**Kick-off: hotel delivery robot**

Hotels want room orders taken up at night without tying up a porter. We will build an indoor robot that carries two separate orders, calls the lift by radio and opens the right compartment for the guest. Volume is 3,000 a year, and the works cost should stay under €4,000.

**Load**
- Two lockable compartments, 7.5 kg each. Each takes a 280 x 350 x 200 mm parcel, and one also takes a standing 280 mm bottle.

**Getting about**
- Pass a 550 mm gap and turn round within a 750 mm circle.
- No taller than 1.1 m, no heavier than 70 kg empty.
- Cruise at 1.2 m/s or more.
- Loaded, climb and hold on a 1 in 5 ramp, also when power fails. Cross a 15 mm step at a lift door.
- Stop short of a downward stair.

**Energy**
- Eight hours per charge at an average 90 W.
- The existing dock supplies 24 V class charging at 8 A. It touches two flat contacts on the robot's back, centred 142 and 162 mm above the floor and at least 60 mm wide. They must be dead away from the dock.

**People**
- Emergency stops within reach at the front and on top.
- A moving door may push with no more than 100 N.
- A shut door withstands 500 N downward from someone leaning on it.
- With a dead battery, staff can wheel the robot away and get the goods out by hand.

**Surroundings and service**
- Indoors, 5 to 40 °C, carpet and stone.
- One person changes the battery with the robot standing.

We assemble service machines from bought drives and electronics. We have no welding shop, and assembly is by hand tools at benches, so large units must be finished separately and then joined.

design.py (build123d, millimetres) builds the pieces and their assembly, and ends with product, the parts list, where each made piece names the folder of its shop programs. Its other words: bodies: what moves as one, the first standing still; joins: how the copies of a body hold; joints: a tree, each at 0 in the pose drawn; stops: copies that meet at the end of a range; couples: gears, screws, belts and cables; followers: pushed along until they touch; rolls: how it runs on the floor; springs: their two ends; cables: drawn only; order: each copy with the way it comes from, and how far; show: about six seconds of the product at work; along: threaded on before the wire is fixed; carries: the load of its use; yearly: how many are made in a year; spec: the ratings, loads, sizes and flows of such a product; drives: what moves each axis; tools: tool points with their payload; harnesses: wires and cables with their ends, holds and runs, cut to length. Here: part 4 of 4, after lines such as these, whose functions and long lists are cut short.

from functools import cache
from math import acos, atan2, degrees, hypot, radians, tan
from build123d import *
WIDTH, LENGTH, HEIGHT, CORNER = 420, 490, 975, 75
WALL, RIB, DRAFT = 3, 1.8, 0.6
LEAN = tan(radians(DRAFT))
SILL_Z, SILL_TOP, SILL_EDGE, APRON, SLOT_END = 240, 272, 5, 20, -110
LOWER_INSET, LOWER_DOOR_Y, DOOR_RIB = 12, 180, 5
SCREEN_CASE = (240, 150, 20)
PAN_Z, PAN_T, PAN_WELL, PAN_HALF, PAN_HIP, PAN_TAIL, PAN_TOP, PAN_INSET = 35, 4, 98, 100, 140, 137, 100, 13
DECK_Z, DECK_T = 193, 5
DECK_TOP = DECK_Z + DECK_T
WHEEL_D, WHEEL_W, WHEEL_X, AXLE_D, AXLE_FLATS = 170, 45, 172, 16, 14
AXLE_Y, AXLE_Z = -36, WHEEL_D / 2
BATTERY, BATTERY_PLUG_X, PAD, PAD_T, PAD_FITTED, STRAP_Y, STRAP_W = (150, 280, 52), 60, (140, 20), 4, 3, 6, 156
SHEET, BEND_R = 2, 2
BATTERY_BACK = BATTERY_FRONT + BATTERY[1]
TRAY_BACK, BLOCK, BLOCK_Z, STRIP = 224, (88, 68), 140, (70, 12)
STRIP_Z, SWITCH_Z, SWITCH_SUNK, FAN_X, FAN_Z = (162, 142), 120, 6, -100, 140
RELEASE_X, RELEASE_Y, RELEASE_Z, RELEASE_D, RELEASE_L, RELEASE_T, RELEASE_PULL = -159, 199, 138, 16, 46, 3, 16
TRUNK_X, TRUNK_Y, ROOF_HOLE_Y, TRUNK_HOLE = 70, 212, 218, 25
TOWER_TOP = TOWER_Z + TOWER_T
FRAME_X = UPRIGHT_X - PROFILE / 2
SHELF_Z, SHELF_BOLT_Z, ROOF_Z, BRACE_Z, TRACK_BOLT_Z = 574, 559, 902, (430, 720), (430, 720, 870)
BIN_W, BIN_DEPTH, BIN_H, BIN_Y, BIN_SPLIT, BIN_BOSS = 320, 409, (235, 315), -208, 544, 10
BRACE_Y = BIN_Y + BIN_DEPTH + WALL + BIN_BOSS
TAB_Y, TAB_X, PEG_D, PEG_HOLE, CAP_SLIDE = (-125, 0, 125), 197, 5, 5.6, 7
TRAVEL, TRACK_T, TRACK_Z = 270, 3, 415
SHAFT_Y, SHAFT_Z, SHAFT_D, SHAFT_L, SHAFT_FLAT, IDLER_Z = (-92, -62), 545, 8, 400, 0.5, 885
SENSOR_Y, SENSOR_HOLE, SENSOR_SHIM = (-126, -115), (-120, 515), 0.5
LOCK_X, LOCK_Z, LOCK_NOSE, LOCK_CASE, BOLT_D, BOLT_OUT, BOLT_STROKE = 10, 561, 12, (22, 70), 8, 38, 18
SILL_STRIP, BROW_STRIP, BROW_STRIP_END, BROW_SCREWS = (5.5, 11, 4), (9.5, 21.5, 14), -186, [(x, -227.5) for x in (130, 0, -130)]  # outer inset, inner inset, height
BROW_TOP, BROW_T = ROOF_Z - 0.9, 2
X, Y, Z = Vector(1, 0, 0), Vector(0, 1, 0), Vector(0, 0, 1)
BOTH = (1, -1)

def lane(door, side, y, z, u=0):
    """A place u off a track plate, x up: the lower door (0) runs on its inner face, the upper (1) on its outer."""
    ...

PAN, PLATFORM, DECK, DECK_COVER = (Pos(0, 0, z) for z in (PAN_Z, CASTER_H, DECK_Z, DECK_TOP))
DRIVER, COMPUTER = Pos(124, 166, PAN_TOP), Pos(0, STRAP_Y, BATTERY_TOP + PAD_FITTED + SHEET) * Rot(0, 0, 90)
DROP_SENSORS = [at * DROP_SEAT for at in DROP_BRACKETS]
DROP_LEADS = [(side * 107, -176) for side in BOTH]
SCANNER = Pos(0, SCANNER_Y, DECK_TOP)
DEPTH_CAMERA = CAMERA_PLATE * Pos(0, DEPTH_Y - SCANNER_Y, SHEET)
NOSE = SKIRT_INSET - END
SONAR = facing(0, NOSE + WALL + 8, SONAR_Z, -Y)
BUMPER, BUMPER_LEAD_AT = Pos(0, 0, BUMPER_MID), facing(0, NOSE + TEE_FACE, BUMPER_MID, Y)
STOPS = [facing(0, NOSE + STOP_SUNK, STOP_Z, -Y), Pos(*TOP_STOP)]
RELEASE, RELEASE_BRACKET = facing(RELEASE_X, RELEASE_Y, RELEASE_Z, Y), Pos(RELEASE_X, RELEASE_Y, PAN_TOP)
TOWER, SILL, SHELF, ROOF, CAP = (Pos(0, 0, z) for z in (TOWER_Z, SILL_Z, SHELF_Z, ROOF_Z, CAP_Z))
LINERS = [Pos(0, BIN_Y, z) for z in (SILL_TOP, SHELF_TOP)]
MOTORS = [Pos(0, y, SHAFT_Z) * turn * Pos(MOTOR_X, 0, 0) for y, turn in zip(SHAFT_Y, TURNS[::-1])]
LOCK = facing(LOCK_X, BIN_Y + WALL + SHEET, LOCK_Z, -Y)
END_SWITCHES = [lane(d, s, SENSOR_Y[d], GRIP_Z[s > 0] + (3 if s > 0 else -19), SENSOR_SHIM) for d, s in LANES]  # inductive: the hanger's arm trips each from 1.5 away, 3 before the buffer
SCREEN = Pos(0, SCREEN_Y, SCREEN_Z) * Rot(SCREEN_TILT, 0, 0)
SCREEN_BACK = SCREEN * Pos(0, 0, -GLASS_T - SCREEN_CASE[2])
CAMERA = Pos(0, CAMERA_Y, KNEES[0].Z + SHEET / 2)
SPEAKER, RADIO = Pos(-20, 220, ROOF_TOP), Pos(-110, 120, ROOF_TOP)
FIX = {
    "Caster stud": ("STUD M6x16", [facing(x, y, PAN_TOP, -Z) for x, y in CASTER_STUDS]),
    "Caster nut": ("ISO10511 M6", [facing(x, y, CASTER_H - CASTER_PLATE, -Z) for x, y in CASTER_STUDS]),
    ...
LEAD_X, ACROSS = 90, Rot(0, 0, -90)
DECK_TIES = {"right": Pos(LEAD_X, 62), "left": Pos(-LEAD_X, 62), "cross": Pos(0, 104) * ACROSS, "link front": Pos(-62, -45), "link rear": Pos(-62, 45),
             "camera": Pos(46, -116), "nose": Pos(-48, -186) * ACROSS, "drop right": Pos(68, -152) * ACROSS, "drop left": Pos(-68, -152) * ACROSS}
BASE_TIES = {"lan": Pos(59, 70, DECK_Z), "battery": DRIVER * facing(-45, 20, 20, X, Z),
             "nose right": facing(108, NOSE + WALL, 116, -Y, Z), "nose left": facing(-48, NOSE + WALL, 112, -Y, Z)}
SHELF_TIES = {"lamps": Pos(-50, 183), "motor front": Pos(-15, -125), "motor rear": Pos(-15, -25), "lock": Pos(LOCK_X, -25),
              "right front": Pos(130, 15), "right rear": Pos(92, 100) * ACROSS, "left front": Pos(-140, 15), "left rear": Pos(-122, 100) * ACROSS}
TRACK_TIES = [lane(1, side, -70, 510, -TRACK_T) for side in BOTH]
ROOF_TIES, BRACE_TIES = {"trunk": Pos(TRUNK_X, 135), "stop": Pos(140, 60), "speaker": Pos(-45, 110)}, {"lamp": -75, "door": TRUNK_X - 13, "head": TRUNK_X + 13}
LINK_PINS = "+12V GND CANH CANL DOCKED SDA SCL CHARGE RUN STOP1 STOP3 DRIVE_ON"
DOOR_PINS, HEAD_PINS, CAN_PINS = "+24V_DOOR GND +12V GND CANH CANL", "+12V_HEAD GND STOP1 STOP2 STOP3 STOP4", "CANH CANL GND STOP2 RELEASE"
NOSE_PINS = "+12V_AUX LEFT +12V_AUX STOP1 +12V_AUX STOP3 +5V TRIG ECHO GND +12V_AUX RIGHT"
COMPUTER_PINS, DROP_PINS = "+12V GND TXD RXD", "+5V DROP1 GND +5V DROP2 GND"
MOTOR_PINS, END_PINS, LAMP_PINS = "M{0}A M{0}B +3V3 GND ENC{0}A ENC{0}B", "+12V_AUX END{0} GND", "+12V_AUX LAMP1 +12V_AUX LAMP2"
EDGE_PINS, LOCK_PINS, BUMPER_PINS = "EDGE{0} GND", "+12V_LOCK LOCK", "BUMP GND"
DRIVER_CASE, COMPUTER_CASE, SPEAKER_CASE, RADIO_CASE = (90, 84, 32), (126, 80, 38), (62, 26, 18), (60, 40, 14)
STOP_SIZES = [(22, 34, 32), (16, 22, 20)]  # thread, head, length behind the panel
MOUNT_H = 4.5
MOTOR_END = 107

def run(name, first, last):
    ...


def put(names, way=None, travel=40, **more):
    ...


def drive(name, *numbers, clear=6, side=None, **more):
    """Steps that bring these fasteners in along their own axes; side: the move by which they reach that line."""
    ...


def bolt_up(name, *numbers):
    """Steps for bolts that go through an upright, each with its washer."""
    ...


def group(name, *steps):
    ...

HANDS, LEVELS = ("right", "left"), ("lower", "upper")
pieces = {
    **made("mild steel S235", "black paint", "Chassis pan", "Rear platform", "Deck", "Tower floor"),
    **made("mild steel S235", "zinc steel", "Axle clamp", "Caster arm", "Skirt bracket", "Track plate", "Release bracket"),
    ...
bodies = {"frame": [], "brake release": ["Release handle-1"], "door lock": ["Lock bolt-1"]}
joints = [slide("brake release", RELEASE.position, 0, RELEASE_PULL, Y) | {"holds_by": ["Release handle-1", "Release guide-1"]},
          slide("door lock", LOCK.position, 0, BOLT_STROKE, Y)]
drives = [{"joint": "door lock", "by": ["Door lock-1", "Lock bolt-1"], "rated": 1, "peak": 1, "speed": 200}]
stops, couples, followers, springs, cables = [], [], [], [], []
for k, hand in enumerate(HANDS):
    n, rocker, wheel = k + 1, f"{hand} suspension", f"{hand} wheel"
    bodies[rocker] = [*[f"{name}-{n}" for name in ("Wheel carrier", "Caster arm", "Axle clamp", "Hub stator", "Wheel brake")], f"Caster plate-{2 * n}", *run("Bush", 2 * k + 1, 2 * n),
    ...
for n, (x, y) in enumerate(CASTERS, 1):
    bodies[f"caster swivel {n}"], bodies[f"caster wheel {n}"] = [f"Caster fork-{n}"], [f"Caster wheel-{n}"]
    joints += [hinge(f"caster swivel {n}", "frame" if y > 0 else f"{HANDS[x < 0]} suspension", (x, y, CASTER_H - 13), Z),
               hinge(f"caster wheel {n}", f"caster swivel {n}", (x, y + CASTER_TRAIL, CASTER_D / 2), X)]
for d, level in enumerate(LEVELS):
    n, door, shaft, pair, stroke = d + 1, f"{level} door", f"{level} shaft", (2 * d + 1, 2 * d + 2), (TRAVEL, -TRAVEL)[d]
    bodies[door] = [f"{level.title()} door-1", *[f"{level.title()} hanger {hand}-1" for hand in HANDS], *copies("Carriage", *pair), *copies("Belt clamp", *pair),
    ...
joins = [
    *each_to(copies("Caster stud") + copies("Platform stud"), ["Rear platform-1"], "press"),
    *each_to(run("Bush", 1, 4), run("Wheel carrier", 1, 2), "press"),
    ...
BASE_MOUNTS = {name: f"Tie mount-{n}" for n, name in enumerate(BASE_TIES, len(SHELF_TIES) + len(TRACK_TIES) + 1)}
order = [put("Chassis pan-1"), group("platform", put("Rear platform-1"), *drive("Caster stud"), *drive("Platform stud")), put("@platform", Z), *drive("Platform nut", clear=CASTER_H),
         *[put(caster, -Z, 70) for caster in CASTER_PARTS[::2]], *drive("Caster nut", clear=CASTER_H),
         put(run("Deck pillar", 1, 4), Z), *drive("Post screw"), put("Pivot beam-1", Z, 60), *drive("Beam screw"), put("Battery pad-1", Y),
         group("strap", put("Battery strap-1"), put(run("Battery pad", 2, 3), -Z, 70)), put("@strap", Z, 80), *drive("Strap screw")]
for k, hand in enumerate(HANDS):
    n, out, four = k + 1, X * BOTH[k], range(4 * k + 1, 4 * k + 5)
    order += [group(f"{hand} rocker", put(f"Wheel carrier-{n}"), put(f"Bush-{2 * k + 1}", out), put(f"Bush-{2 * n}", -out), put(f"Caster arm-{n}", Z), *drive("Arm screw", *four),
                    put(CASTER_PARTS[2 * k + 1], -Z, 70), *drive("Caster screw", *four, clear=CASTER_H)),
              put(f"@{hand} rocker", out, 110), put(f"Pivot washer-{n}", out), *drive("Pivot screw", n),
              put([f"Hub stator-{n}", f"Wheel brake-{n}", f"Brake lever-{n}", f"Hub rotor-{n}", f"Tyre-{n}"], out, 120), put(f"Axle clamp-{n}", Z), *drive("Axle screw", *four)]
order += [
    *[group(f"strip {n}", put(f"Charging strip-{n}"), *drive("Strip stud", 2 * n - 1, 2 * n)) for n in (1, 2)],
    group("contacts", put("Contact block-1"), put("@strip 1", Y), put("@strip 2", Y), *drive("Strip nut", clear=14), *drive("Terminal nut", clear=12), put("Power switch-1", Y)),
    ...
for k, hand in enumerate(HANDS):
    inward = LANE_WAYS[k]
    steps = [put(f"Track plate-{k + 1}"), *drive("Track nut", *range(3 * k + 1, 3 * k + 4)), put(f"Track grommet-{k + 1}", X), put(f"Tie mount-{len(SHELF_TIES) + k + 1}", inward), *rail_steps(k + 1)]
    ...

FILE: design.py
for d, level in enumerate(LEVELS):
    n = d + 1
    shaft = [] if d else [put("Cross shaft-1", X, 300), put("Pulley-1", X, 60), put("Pulley-2", -X, 60)]
    order += [group(f"{level} motor", put(f"Motor bracket-{n}"), put(f"Motor grommet-{n}", Y * BOTH[d]), put([f"Door motor-{n}", f"Motor hub-{n}"], Y * BOTH[d], 60),
                    put([f"Clutch drum-{n}", f"Clutch hub-{n}"], X * BOTH[d]), *drive("Drum screw", n), *shaft),
              group(f"{level} bin", put(f"{level.title()} liner-1"), put(f"Lamp lens-{n}", Y), put(f"Light board-{n + 2}", Y), *drive("Light screw", 2 * n + 3, 2 * n + 4))]
order += [
    # Track plates and uprights are bolted to the shelf from the sides, and only then are the pulleys set. The frame so tied stands in the tower floor's slots.
    group("door drives", put("Shelf-1"), *drive("Shelf nut"), *drive("Liner nut"), *drive("Motor stud"), *drive("Standoff", 9, 10, 11, 12), put(run("Tie mount", 1, len(SHELF_TIES)), -Z),
          put(["Door lock-1", "Lock bolt-1"], path=[[0, 42, 0], [0, 0, -60]]), put("Lock nut-1", -Y, 45),
          put("Door board-1", -Z), *drive("Board screw", 9, 10, 11, 12), put("@lower motor", -Z, 60), put("@upper motor", -Z, 60), *drive("Motor nut"),
          put("@right track", X, 50), put("@left track", -X, 50), put("Upright-3", X), put("Upright-4", -X), *bolt_up("Shelf", 1, 2, 3, 4),
          put("Cross shaft-2", X, SHAFT_L + 10), put("Pulley-3", X), put("Pulley-4", -X), *drive("Set screw"), put("@lower bin", -Y, 470), *drive("Liner screw", 1, 2)),
    *[group(f"{level} brace", put(f"Rear brace-{n}"), *drive("Brace nut", 2 * n - 1, 2 * n), *drive("Rear nut", 2 * n - 1, 2 * n)) for n, level in enumerate(LEVELS, 1)],
    group("roof", put("Roof-1"), *drive("Panel nut"), *drive("Roof unit nut"), put("Roof grommet-1", Z), put(["Speaker-1", "Lift radio-1"], Z), *drive("Roof unit screw")),
    group("tower", put("Tower floor-1"), put("Floor grommet-1", Z), put("Counterweight-1", Z), put("Counterweight-2", Z), *drive("Weight screw"),
          put("Sill-1", Z, 60), *drive("Sill washer", clear=30), *drive("Sill screw"), put("Sill seal-1", Z),
          put("@door drives", Z, 60), *drive("Upright screw", 1, 2, 3, 4), put("Belt clamp-3", X), put("Belt clamp-4", -X), put(run("Belt", 3, 4), in_place="threaded"),
          put("@upper bin", Z, 380), put("Bin lip-1", path=[[0, 0, 5], [0, -60, 0]]), *drive("Liner screw", 3, 4),
          put("@lower brace", Y, 80), put("@upper brace", Y, 80), *bolt_up("Brace", 1, 2, 3, 4), *drive("Liner back screw"),
          put("@roof", Z), *drive("Upright screw", 5, 6, 7, 8), put("Brow edge-1", -Y, 70), *drive("Brow screw")),
    # The tower goes on, and comes off, whole: four bolts through the lower compartment's floor, and three plug pairs behind the rear cover
    put("@tower", Z, 60), *drive("Tower washer", 5, 6, 7, 8, clear=40, side=-Y * 420), *drive("Tower bolt", 5, 6, 7, 8, clear=40, side=-Y * 420),
    put(run("Blind grommet", 1, 4), path=[[0, 0, 15], [0, -420, 0]]), put("Lower door-1", -Y, 80), *drive("Door screw", *range(1, 7)), put("Sill edge-1", -Y, 80),
    group("upper door", put("Upper door-1"), *drive("Strike insert"), put("Lock strike-1", Y, 80), *drive("Strike screw, nylon patch"),
          put("Door wiper-1", Y, 80), put([f"Upper hanger {hand}-1" for hand in HANDS], Y), *drive("Door screw", *range(7, 13))),
    put("@upper door", -Y, 190), *drive("Carriage screw", *range(9, 17)), *drive("Clamp screw", 5, 6, 7, 8),
    *[put(f"Side panel-{n}", path=[[0, 0, 8], [side * 40, 0, 0]]) for n, side in enumerate(BOTH, 1)], *drive("Panel screw"),
    put("Rub strip-1", X), put("Rub strip-2", -X),
    group("eye", put("Screen bracket-1"), put("Camera-1", Z), *drive("Camera screw")),
    group("head", put("Top cap-1"), *drive("Cap insert"), put(run("Cap peg", 1, 2), -Z), put("Screen gasket-1", Plane(SCREEN).z_dir), put(["Touchscreen-1", "Display-1"], Plane(SCREEN).z_dir),
          put("@eye", -Z, 50), *drive("Screen foot screw"), *drive("Screen screw"), put(["Top stop switch-1", "Top stop button-1"], Z), put("Top stop nut-1", -Z)),
    put("@head", path=[[0, CAP_SLIDE, 0], [0, 0, 60]]), *drive("Cap screw", side=Y * 60),
    group("battery", put("Battery tray-1"), put("Battery-1", Z, 60)), put("@battery", Y, 330), *drive("Battery screw"),
    group("nose", put("Front skirt-1"), put("Bumper rail-1", -Y, 150), *drive("Bumper screw"), put("Bumper-1", -Y, 160), put([BASE_MOUNTS[f"nose {hand}"] for hand in HANDS], Y, 250),
          put(run("Light lens", 1, 2), Y, 250), put(run("Light board", 1, 2), Y, 250), *drive("Light screw", 1, 2, 3, 4),
          put("Ultrasonic sensor-1", Y, 250), *drive("Sonar screw"), put(["Front stop switch-1", "Front stop button-1"], -Y, 60), put("Front stop nut-1", Y)),
    put("@nose", -Y, 250), put("Rear skirt-1", Y, 250), *drive("Skirt screw"), *drive("Tab screw"),
    put("Rear cover-1", Y, 80), *drive("Rear screw"),
]


def socket(board, ref, **more):
    return {"board": board if "-" in board else f"{board} board-1", "ref": ref, **more}


def end(copy, by, at, out, row=X, **more):
    return {"on": copy, "by": by, "at": list(at), "out": list(out), **({"row": list(row)} if row else {}), **more}


def under(copy, origin, slots, r):
    """A tie through a pair of slots, round a bundle of radius r that lies under the plate (on it, if r is negative)."""
    return {"tie": copy, "at": list((origin * slots * Pos(0, 0, -r)).position), "along": list(Plane(slots).y_dir)}


def deck_tie(name, r):
    return under("Deck-1", DECK, DECK_TIES[name], r)


def shelf_tie(name, r):
    return under(f"Tie mount-{list(SHELF_TIES).index(name) + 1}", SHELF, SHELF_TIES[name], MOUNT_H + r)


def roof_tie(name, r):
    return under("Roof-1", ROOF, ROOF_TIES[name], -SHEET - r)


def brace_tie(n, name, r):
    return {"tie": f"Rear brace-{n}", "at": [BRACE_TIES[name], BRACE_Y + SHEET + r, BRACE_Z[n - 1]], "along": list(Z)}


def tape(copy, at, along):
    return {"by": "tape", "on": copy, "at": list(at), "along": list(along)}


def colour(net, pin):
    return "red" if net.startswith(("+", "BATT", "SWITCH")) else "black" if net == "GND" else ("white", "brown", "yellow", "green", "blue", "grey", "orange", "violet")[(pin - 1) % 8]


def wires(nets, a, b, size, amps, first=1, count=None):
    """Wires from the pins of a, from first on, to the pins of b, from 1 on; the first two carry the amps."""
    return [[net, f"{a}.{first + k}", f"{b}.{k + 1}", f"{size} {colour(net, first + k)}", amps if k < 2 else 0.05] for k, net in enumerate(nets.split()[first - 1:][:count])]


def cable(kind, d, nets, amps, a="a", b="b"):
    return {"kind": kind, "d": d, "from": a, "to": b, "cores": [[net, str(k), str(k), colour(net, k), amps if k < 3 else 0.15] for k, net in enumerate(nets.split(), 1)]}


def covered(cover, *via):
    return {"via": list(via), "cover": cover}


def base_tie(name, r):
    return under(BASE_MOUNTS[name], Location(), BASE_TIES[name], MOUNT_H + r)


TOWER_PLUGS = {"door": ("Micro-Fit 2x3", TRUNK_X - 17), "lan": ("M8 4", TRUNK_X), "head": ("Micro-Fit 2x4", TRUNK_X + 19)}


def tower_plug(name, out, mate):
    """One half of a pair between base and tower, behind the rear cover."""
    by, x = TOWER_PLUGS[name]
    return end("Lower liner-1", by, (x, TRUNK_Y, 335), out, mates=mate, after="Tower bolt-5")


def nose_plug(out, mate):
    return end("Front skirt-1", "Micro-Fit 2x7", (58, NOSE + WALL + 6, 116), out, Z, mates=mate, after="@nose")


def bumper_plug(out, mate, **more):
    return end("Front skirt-1", "JST SM 2", (0, NOSE + WALL + 5, 82), out, mates=mate, **more)


def liner_tape(y, z):
    return tape("Lower liner-1", (LEAN * (y - BIN_Y) - BIN_W / 2 - WALL - 2.2, y, z), Y)


def screen_socket(by, x):
    return end("Touchscreen-1", by, (SCREEN * Pos(x, SCREEN_CASE[1] / 2, -14)).position, Plane(SCREEN).y_dir)


# Supply rails
#   +24V        battery 30 Ah, 20 A fuse and shunt on the power board (Battery); charged at 8 A through an ideal diode, a 10 A fuse and relay K2 (Charging)
#   +24V_DRIVE  15 A through relays K1 and K3 in series, each with its coil through its own contact of both stop buttons: wheel driver (Drive supply)
#               K1 precharges the rail through 24 ohms, and K3 closes once RUN shows it up; RUN also shows a welded contact
#               a stop also reaches the driver's stop input (Drive bus), and a 30 A diode returns the braking current
#   RELEASE     1.1 A fuse: the pulled brake release tells the driver to free the wheels and refuse to drive (Brake release, Drive bus); the release itself needs no power
#   +24V_DOOR   from +24V_DRIVE, 3 A fuse: two DRV8871 bridges on the door board, 0.95 A each (Door riser and trunk)
#   +12V        3 A converter behind the power switch: computer, scanner, depth camera, control and door boards, door lock, lights, fan, relay coils (Link, Door riser and trunk)
#   +12V_HEAD   3 A converter behind the power switch: touchscreen, which feeds camera, speaker and lift radio (Head riser and trunk)
#               both converters also run from the dock, so that a flat battery can start its charge
# Hub motors with Hall sensors, encoders and brakes: wheel driver (Right and Left wheel), commanded over CAN (Drive bus). The brakes close on a stop and on any loss of power.
# Door motors with encoders, end switches, sensing edges, lock and lamps: door board. Bumper, drop and ultrasonic sensors, corner lights: control board.
HUB_CORES = [[net, str(k), str(k), colour(net, k) + " 1.0 mm2" * (k < 4), 7.5 if k < 4 else 0.4 if k > 10 else 0.05]
             for k, net in enumerate("U V W +5V GND HALL_U HALL_V HALL_W ENC_A ENC_B BRAKE_A BRAKE_B".split(), 1)]
HUB_CABLE = {"kind": "12x0.14 robot cable", "d": 7.2, "from": "a", "to": "b", "cores": HUB_CORES}
DOOR_CABLE = cable("6x0.34 cable, twisted in pairs", 5.8, DOOR_PINS, 1.9)
DRIVER_TOP, COMPUTER_TOP = PAN_TOP + DRIVER_CASE[2], COMPUTER.position.Z + COMPUTER_CASE[2]
BASE_OPEN, TOWER_OPEN, ROOF_ON = "Deck screw-5", "Liner back screw-1", "Upright screw-5"


def through_neck(dx, dy):
    return [[TRUNK_X + dx, TRUNK_Y + dy, z] for z in (DECK_Z, TOWER_TOP)]


harnesses = [
    {"name": "Battery", "after": "Unit screw-1",
     "ends": {"a": socket("Power", "J1", keyed="male half"), "b": end("Battery-1", "XT60", (BATTERY_PLUG_X, BATTERY_BACK, 62), Y, after="Battery screw-1")},
     "holds": {"t": base_tie("battery", 4.6)},
     "runs": [["b", 105, [62, 232, 98], "t", 140, [62, 160, 138], [20, 158, 160], "a"]], "wires": wires("GND BATT", "a", "b", "AWG12 silicone", 18)},
    {"name": "Drive supply", "after": "Unit screw-1",
     "ends": {"a": socket("Power", "J2", keyed="female half"), "b": end("Wheel driver-1", "XT60", (90, 158, DRIVER_TOP), Z, Y)},
     "runs": [["a", 112, [52, 144, 168], "b"]], "wires": wires("GND +24V_DRIVE", "a", "b", "AWG12 silicone", 15)},
    {"name": "Drive bus", "after": "Unit screw-1",
     "ends": {"a": socket("Power", "J8"), "b": end("Wheel driver-1", "JST PH 5", (90, 182, DRIVER_TOP), Z)},
     "runs": [covered("twisted", "a", 98, [60, 182, 150], "b")], "wires": wires(CAN_PINS, "a", "b", "AWG24", 0.05)},
    {"name": "Brake release", "after": "Release nut-1",
     "ends": {"a": socket("Power", "J10"), "b": end("Release guide-1", "lead", (RELEASE * Pos(RELEASE_D / 2, 0, -24)).position, X, Y, pitch=1.5)},
     "runs": [covered("twisted", "a", 130, [-85, 186, 150], "b")], "wires": wires("+24V_RELEASE RELEASE", "a", "b", "AWG24", 0.05)},
    {"name": "Charging", "after": "Strip nut-1",
     "ends": {"a": socket("Power", "J3", after="Board screw-1"),
              "plus": end("Strip stud-1", "ring M4", FIX["Terminal nut"][1][0].position, (-0.8, 0, -0.6), -Y),
              "minus": end("Strip stud-4", "ring M4", FIX["Terminal nut"][1][1].position, (0.8, 0, 0.6), -Y)},
     "runs": [["a", 58, [11, TRAY_BACK, 152], "plus"], ["a", 56, [-11, TRAY_BACK, 152], "minus"]],
     "wires": [["DOCK", "a.2", "plus.1", "AWG18 silicone red", 8], ["GND", "a.1", "minus.1", "AWG18 silicone black", 8]]},
    {"name": "Power switch", "after": "Board screw-1",
     "ends": {"a": socket("Power", "J4"), "b": end("Power switch-1", "spade 4.8", (0, -NOSE - SWITCH_SUNK - 12, SWITCH_Z), -Y, pitch=7)},
     "runs": [["a", 65, [-20, 211, 142], "b"]], "wires": wires("SWITCH +24V_ON", "a", "b", "AWG20", 2.5)},
    {"name": "Fan", "after": "Board screw-1",
     "ends": {"a": socket("Power", "J9"), "b": end("Fan-1", "lead", (FAN_X + 20, TRAY_BACK - 7, FAN_Z + 12), X, Y, pitch=1.5)},
     "runs": [covered("twisted", "a", 50, "b")], "wires": wires("+12V GND", "a", "b", "AWG24", 0.1)},
    {"name": "Computer", "after": "Unit screw-1",
     "ends": {"a": socket("Control", "J2"), "b": end("Computer-1", "pluggable 3.81 4", (24, -46, COMPUTER_TOP), Z)},
     "runs": [covered("twisted", "a", 130, [42, -95, 160], "b")], "wires": wires(COMPUTER_PINS, "a", "b", "AWG22", 1.5)},
    {"name": "Drop sensors", "after": BASE_OPEN,
     "ends": {"a": socket("Control", "J4"), **{hand: end(f"Drop sensor-{n}", "JST GH 3", (at * Pos(0, -1.8)).position, -Plane(at).z_dir, Plane(at).x_dir) for n, (hand, at) in enumerate(zip(HANDS, DROP_SENSORS), 1)}},
     "holds": {f"{hand} tie": deck_tie(f"drop {hand}", 1.2) for hand in HANDS},
     "runs": [covered("twisted", hand, 112, [x, y - 20, DECK_TOP + 7], [x, y, DECK_Z + 2], [x, y + 12, DECK_Z - 12], f"{hand} tie", length, "a") for hand, (x, y), length in zip(HANDS, DROP_LEADS, (135, 105))],
     "wires": wires(DROP_PINS, "a", "right", "AWG26", 0.05, 1, 3) + wires(DROP_PINS, "a", "left", "AWG26", 0.05, 4, 3)},
    {"name": "Scanner", "after": BASE_OPEN,
     "ends": {"a": end("Computer-1", "JST PH 4", (-22, -46, COMPUTER_TOP), Z), "b": end("Laser scanner-1", "lead", SCANNER.position, -Z, pitch=1)},
     "runs": [covered("twisted", "a", 150, [-14, -110, 182], "b")], "wires": wires("+5V GND SCAN_TX SCAN_RX", "a", "b", "AWG26", 0.4)},
    {"name": "Depth camera", "after": BASE_OPEN,
     "ends": {"a": end("Computer-1", "JST GH 4", (0, -46, COMPUTER_TOP), Z), "b": end("Depth camera-1", "lead", (DEPTH_CAMERA * Pos(26, 4)).position, -Z, pitch=0.5)},
     "holds": {"t": deck_tie("camera", 1.5)},
     "runs": [["b", 130, [34, -198, 178], [46, -160, 180], "t", 118, "a"]], "cables": [cable("4x0.08 screened cable", 2.8, "+5V USB_N USB_P GND", 0.4)]},
    {"name": "Right wheel", "after": BASE_OPEN,
     "ends": {"a": end("Wheel driver-1", "Mini-Fit 2x6", (130, 134, DRIVER_TOP), Z, keyed="numbered sleeve"), "b": end("Hub stator-1", "lead", (LEAD_X, AXLE_Y, AXLE_Z + AXLE_FLATS / 2), Z, pitch=0.4)},
     "holds": {"t": deck_tie("right", 3.7)},
     "runs": [["b", 165, "t", 110, "a"]], "cables": [HUB_CABLE]},
    {"name": "Left wheel", "after": BASE_OPEN,
     "ends": {"a": end("Wheel driver-1", "Mini-Fit 2x6", (96, 134, DRIVER_TOP), Z, keyed="numbered sleeve"), "b": end("Hub stator-2", "lead", (-LEAD_X, AXLE_Y, AXLE_Z + AXLE_FLATS / 2), Z, pitch=0.4)},
     "holds": {"t": deck_tie("left", 3.7), "u": deck_tie("cross", 3.7)},
     "runs": [["b", 165, "t", 115, "u", 130, "a"]], "cables": [HUB_CABLE]},
    {"name": "Link", "after": BASE_OPEN,
     "ends": {"a": socket("Power", "J5"), "b": socket("Control", "J1")},
     "holds": {"t": deck_tie("link rear", 3.5), "u": deck_tie("link front", 3.5)},
     "runs": [["a", 130, [-56, 100, 175], "t", 91, "u", 148, [-20, -105, 168], "b"]], "cables": [cable("12x0.25 cable, twisted in pairs", 6.8, LINK_PINS, 1.9)]},
    # The front skirt is wired on the bench, to one plug. The lead's loop lets the skirt stand 150 off, where a hand mates the pair from above.
    {"name": "Nose lead", "after": BASE_OPEN,
     "ends": {"a": socket("Control", "J3"), "bumper": socket("Control", "J5"), "b": nose_plug(-X, "Nose.a")},
     "holds": {"t": deck_tie("nose", 2.8)},
     "runs": [covered("sleeve", "a", 130, [20, -176, 165], "t"), covered("twisted", "bumper", 148, [36, -168, 170], "t"),
              covered("braid", "t", 240, [-80, -194, 165], [-60, -204, 122], [-10, -212, 110], "b")],
     "wires": wires(NOSE_PINS, "a", "b", "AWG26", 0.15) + [[net, f"bumper.{k}", f"b.{12 + k}", f"AWG26 {colour(net, k)}", 0.01] for k, net in enumerate(BUMPER_PINS.split(), 1)]},
    {"name": "Nose", "after": "Front stop nut-1",
     "ends": {"a": nose_plug(X, "Nose lead.b"), "right": socket("Light board-1", "J1"), "left": socket("Light board-2", "J1"),
              "stop": end("Front stop switch-1", "ferrule", (STOPS[0] * Pos(0, 0, -STOP_SIZES[0][2])).position, Y, pitch=5),
              "sonar": end("Ultrasonic sensor-1", "JST PH 4", (SONAR * Pos(0, -4, -8)).position, Y), "bumper": bumper_plug(Z, "Bumper.a")},
     "holds": {"t": base_tie("nose right", 2.6), "u": base_tie("nose left", 1.2), "v": tape("Front skirt-1", (55, NOSE + WALL + 2.4, 138), X)},
     "runs": [["a", 45, "t"], ["t", 100, [135, -215, 122], [130, -192, 142], "right"], ["t", 100, [124, -232, 124], [105, -234, 132], "v"],
              ["v", 125, [25, -219, 126], [-20, -219, 120], "u", 125, [-105, -208, 128], [-122, -190, 145], "left"],
              ["v", 105, [36, -218, 150], [20, -205, 178], "sonar"], covered("sleeve", "v", 110, [32, -215, 138], [16, -178, 140], "stop"), ["v", 100, [30, -220, 130], [4, -222, 122], "bumper"]],
     "wires": [*wires(NOSE_PINS, "a", "stop", "AWG26", 0.15, 3, 4), *wires(NOSE_PINS, "a", "sonar", "AWG26", 0.05, 7, 4), *wires(f"{NOSE_PINS} {BUMPER_PINS}", "a", "bumper", "AWG26", 0.01, 13),
               *[[net, f"a.{first + k}", f"{hand}.{k + 1}", f"AWG26 {hue}", 0.08] for hand, first in zip(HANDS, (11, 1)) for k, (net, hue) in enumerate((("+12V_AUX>+12V", "red"), (f"{hand.upper()}>GND", "blue")))]]},
    {"name": "Bumper", "after": "Front stop nut-1",
     "ends": {"a": bumper_plug(-Z, "Nose.bumper", fitted_in_place=True), "b": end("Bumper-1", "lead", BUMPER_LEAD_AT.position, Y, pitch=1.1)},
     "runs": [covered("shrink", "b", 45, [0, -229, 44], "a")], "wires": wires(BUMPER_PINS, "a", "b", "AWG26", 0.01)},
    {"name": "Door lock", "after": "Motor nut-1",
     "ends": {"a": socket("Door", "J9", keyed="numbered sleeve"), "b": end("Door lock-1", "lead", (LOCK * Pos(0, 5, -LOCK_CASE[1])).position, Y, pitch=1.5)},
     "holds": {"t": shelf_tie("lock", 1.5)},
     "runs": [covered("twisted", "b", 110, "t", 140, [-2, 50, 540], "a")], "wires": wires(LOCK_PINS, "a", "b", "AWG24", 0.5)},
    {"name": "Door edges", "after": "Sill edge-1",
     "ends": {"sill plug": socket("Door", "J10", keyed="numbered sleeve"), "brow plug": socket("Door", "J11", keyed="numbered sleeve"),
              "sill": end("Sill edge-1", "lead", (-201, -LOWER_DOOR_Y, SILL_TOP + 2), (0.6, 0.8, 0), Z, pitch=0.8),
              "brow": end("Brow edge-1", "lead", (-190.3, BROW_STRIP_END, BROW_TOP - 5), Y, Z, pitch=0.8)},
     "holds": {**{f"plate {z}": tape("Track plate-2", lane(1, -1, -133, z, 1.4).position, Z) for z in (850, 715, 580, 445)},
               "s": tape("Sill-1", (-178, -115, SILL_TOP + 1.4), Y), **{name: liner_tape(y, 370) for name, y in (("t", -50), ("u", 60), ("w", 170))},
               **{name: tape("Lower liner-1", (-95, BIN_Y + BIN_DEPTH + WALL + 2.2, z), Z) for name, z in (("v", 405), ("x", 498))}},
     "runs": [["brow", 88, [-190.3, -160, 897], "plate 850", 135.5, "plate 715", 135.5, "plate 580", 135.5, "plate 445", 145, [-178, -118, 392], "t"],
              ["sill", 72, [-191.7, -168, SILL_TOP + 2], "s", 135, "t", 110.5, "u", 110.5, "w", 120, [-156, 204, 372], [-120, 208, 375], "v", 93.5, "x"],
              ["x", 115, [-90, 180, 530], "sill plug"], ["x", 125, [-80, 185, 532], "brow plug"]],
     "cables": [cable("2x0.14 cable", 2.5, EDGE_PINS.format(n), 0.01, f"{name} plug", name) for n, name in enumerate(("sill", "brow"), 1)]},
    {"name": "Lower door motor", "after": "Motor nut-1",
     "ends": {"a": socket("Door", "J2", keyed="numbered sleeve"), "b": end("Door motor-1", "JST PH 6", (MOTORS[0] * Pos(0, MOTOR_END - 6)).position, X, Z)},
     "holds": {"t": shelf_tie("motor rear", 2.5), "u": shelf_tie("motor front", 2.5)},
     "runs": [covered("braid", "a", 130, [-15, 55, 535], "t", 101, "u", 92, "b")], "wires": wires(MOTOR_PINS.format(1), "a", "b", "AWG24", 0.95)},
    {"name": "Upper door motor", "after": "Motor nut-1",
     "ends": {"a": socket("Door", "J3", keyed="numbered sleeve"), "b": end("Door motor-2", "JST PH 6", (MOTORS[1] * Pos(0, MOTOR_END - 6)).position, -X, Z)},
     "runs": [covered("braid", "a", 85, [14, 58, 533], "b")], "wires": wires(MOTOR_PINS.format(2), "a", "b", "AWG24", 0.95)},
    {"name": "Door riser", "after": BASE_OPEN,
     "ends": {"a": socket("Power", "J6"), "b": tower_plug("door", -Z, "Door trunk.a")},
     "runs": [["a", 250, *through_neck(-5, 2), "b"]], "cables": [DOOR_CABLE]},

    {"name": "Head riser", "after": BASE_OPEN,
     "ends": {"a": socket("Power", "J7"), "b": tower_plug("head", -Z, "Head trunk.a")},
     "runs": [covered("sleeve", "a", 260, [40, 195, 160], *through_neck(5, 4), "b")],
     "wires": [[net, f"a.{k}", f"b.{k}", f"AWG{22 if k < 3 else 24} {colour(net, k)}", 1.2 if k < 3 else 0.15] for k, net in enumerate(HEAD_PINS.split(), 1)]},
    {"name": "Network riser", "after": BASE_OPEN,
     "ends": {"a": end("Computer-1", "RJ45", (26, -14, COMPUTER_TOP), Z), "b": tower_plug("lan", -Z, "Head trunk.computer")},
     "holds": {"t": base_tie("lan", 2.1)},
     "runs": [["a", 112, "t", 272, [59, 106, 176], [62, 180, 174], *through_neck(3, -4), "b"]], "cables": [{"kind": "Cat6", "d": 4, "from": "a", "to": "b"}]},
    {"name": "Door trunk", "after": TOWER_OPEN,
     "ends": {"a": tower_plug("door", Z, "Door riser.b"), "b": socket("Door", "J1")},
     "holds": {"t": brace_tie(1, "door", 3)},
     "runs": [["a", 88, "t", 195, [35, 195, 532], "b"]], "cables": [DOOR_CABLE]},
    {"name": "Lamps", "after": TOWER_OPEN,
     "ends": {"a": socket("Door", "J8"), **{level: socket(f"Light board-{n}", "J1") for n, level in enumerate(LEVELS, 3)}},
     "holds": {"t": shelf_tie("lamps", 1.4), "u": brace_tie(2, "lamp", 1.2),
               **{name: tape("Upper liner-1", (x, BIN_Y + BIN_DEPTH + WALL + 1.1, z), Z) for name, x, z in (("v", -65, 650), ("w", -62, 795))}},
     "runs": [["a", 55, "t", 145, [-25, 225, 530], "lower"], ["t", 110, [-55, 212, 585], "v", 76, "u", 82, "w", 105, [-45, 222, 828], [-12, 232, 846], "upper"]],
     "wires": [[net, f"a.{2 * n + k - 1}", f"{level}.{k + 1}", f"AWG26 {hue}", 0.08] for n, level in enumerate(LEVELS, 1) for k, (net, hue) in enumerate((("+12V_AUX>+12V", "red"), (f"LAMP{n}>GND", "blue")))]},
    {"name": "Head trunk", "after": ROOF_ON,
     "ends": {"a": tower_plug("head", Z, "Head riser.b"), "computer": tower_plug("lan", Z, "Network riser.b"), "lan": screen_socket("RJ45", 72), "supply": screen_socket("JST XH 2", 100),
              "stop": end("Top stop switch-1", "spade 2.8", (STOPS[1] * Pos(0, 0, -STOP_SIZES[1][2])).position, -Z, pitch=4)},
     "holds": {"low": brace_tie(1, "head", 3.5), "high": brace_tie(2, "head", 3.5), "roof": roof_tie("trunk", 3.5),
               "side": roof_tie("stop", 1.9)},
     "runs": [["computer", 68, "low"], covered("sleeve", "a", 89, "low"),
              covered("braid", "low", 291, "high", 290, [TRUNK_X, ROOF_HOLE_Y, ROOF_Z], [TRUNK_X, 195, 924], "roof"), ["roof", 155, "lan"], ["roof", 172, "supply"], ["roof", 115, "side", 92, "stop"]],
     "wires": wires(HEAD_PINS, "a", "supply", "AWG22", 1.2, 1, 2) + wires(HEAD_PINS, "a", "stop", "AWG24", 0.15, 3, 4),
     "cables": [{"kind": "Cat6", "d": 4, "from": "computer", "to": "lan"}]},
    {"name": "Speaker", "after": ROOF_ON,
     "ends": {"a": screen_socket("JST PH 2", -66), "b": end("Speaker-1", "lead", (SPEAKER * Pos(-20, -SPEAKER_CASE[1] / 2, 6)).position, -Y, pitch=1.5)},
     "holds": {"t": roof_tie("speaker", 1.5)},
     "runs": [covered("twisted", "b", 105, "t", 152, "a")], "wires": wires("SOUND_A SOUND_B", "a", "b", "AWG24", 0.9)},
    {"name": "Lift radio", "after": ROOF_ON,
     "ends": {"a": screen_socket("JST PH 4", -95), "b": end("Lift radio-1", "JST PH 4", (RADIO * Pos(15, -RADIO_CASE[1] / 2, 8)).position, -Y)},
     "runs": [covered("twisted", "a", 136, "b")], "wires": wires("+5V GND RADIO_TX RADIO_RX", "a", "b", "AWG26", 0.2)},
    {"name": "Camera", "after": "Screen screw-1",
     "ends": {"a": end("Touchscreen-1", "JST GH 4", (SCREEN_BACK * Pos(80, -35)).position, -Plane(SCREEN).z_dir), "b": end("Camera-1", "lead", (CAMERA * Pos(27, 0, 4)).position, X, Y, pitch=0.5)},
     "runs": [["b", 140, [75, -175, 918], [80, -130, 911], "a"]], "cables": [cable("4x0.08 screened cable", 2.8, "+5V USB_N USB_P GND", 0.2)]},
]
for k, (hand, s) in enumerate(zip(HANDS, BOTH)):
    numbers, later = (k + 1, k + 3), {"after": "Set screw-4"}
    ends, holds, down = {}, {"t": shelf_tie(f"{hand} rear", 2.6) | later, "u": shelf_tie(f"{hand} front", 2.6) | later}, [[], []]
    for d, (level, n) in enumerate(zip(LEVELS, numbers)):
        ends |= {f"{level} plug": socket("Door", f"J{n + 3}", keyed="numbered sleeve", **later),
                 level: end(f"End switch-{n}", "lead", (END_SWITCHES[n - 1] * Pos(-11, 0, 3.5)).position, -Z, Y, pitch=0.8)}
        for length, z in ((45.5, 800), (120.5, 680), (110.5, 570)) if s > 0 else ():
            holds[f"{level} {z}"] = tape(f"Track plate-{k + 1}", lane(d, s, SENSOR_Y[d], z, 1.4).position, Z)
            down[d] += [length, f"{level} {z}"]
    holds["v"], dip = under(f"Tie mount-{len(SHELF_TIES) + k + 1}", Location(), TRACK_TIES[k], MOUNT_H + 2.6), (50, -90)[k]
    harnesses.append({"name": f"{hand.title()} end switches", "after": f"Switch screw-{k + 3}", "ends": ends, "holds": holds,
                      "runs": [["lower plug", 82, [dip, 96, 540], "t", (110, 100)[k], "u", (124, 118)[k], "v"], ["upper plug", 86, [dip, 110, 540], "t"],
                               ["lower", *down[0], (93, 79)[k], "v"],
                               ["upper", *down[1], (112, 97)[k], [s * FRAME_X, *SENSOR_HOLE], "v"]],
                      "cables": [cable("3x0.1 cable", 2.5, END_PINS.format(n), 0.02, f"{level} plug", level) for level, n in zip(LEVELS, numbers)]})

product = {
    "name": "Hotel delivery robot",
    "yearly": 3000,
    "pieces": pieces, "bodies": bodies, "joins": joins, "joints": joints, "stops": stops, "couples": couples, "drives": drives, "order": order,
    "followers": followers, "springs": springs, "cables": cables, "harnesses": harnesses,
    "rolls": {"along": [0, -1, 0], "wheels": [[f"{hand} wheel", f"Tyre-{n}"] for n, hand in enumerate(HANDS, 1)] + [[f"caster wheel {n}", f"Caster wheel-{n}"] for n in range(1, 5)]},
    "tools": [{"on": f"{level.title()} liner-1", "at": [0, 0, at.position.Z + WALL], "payload_kg": 7.5} for level, at in zip(LEVELS, LINERS)],
    "carries": [{"on": [f"{level.title()} liner-1"], "newtons": 75} for level in LEVELS],
    "spec": {"size": [WIDTH, LENGTH, HEIGHT], "grams": 60000, "volts": 24, "watts": 90, "run_hours": 8},
    "show": [{"light": True, "seconds": 0.4}, {"move": {"roll": 450}, "seconds": 1.6}, {"move": {"door lock": BOLT_STROKE}, "seconds": 0.2},
             {"move": {"upper door": -TRAVEL}, "seconds": 1.3}, {"move": {"upper door": 0}, "seconds": 1},
             {"move": {"lower door": TRAVEL}, "seconds": 1.3}, {"move": {"lower door": 0}, "seconds": 1}, {"move": {"door lock": 0}, "seconds": 0.2}],
}
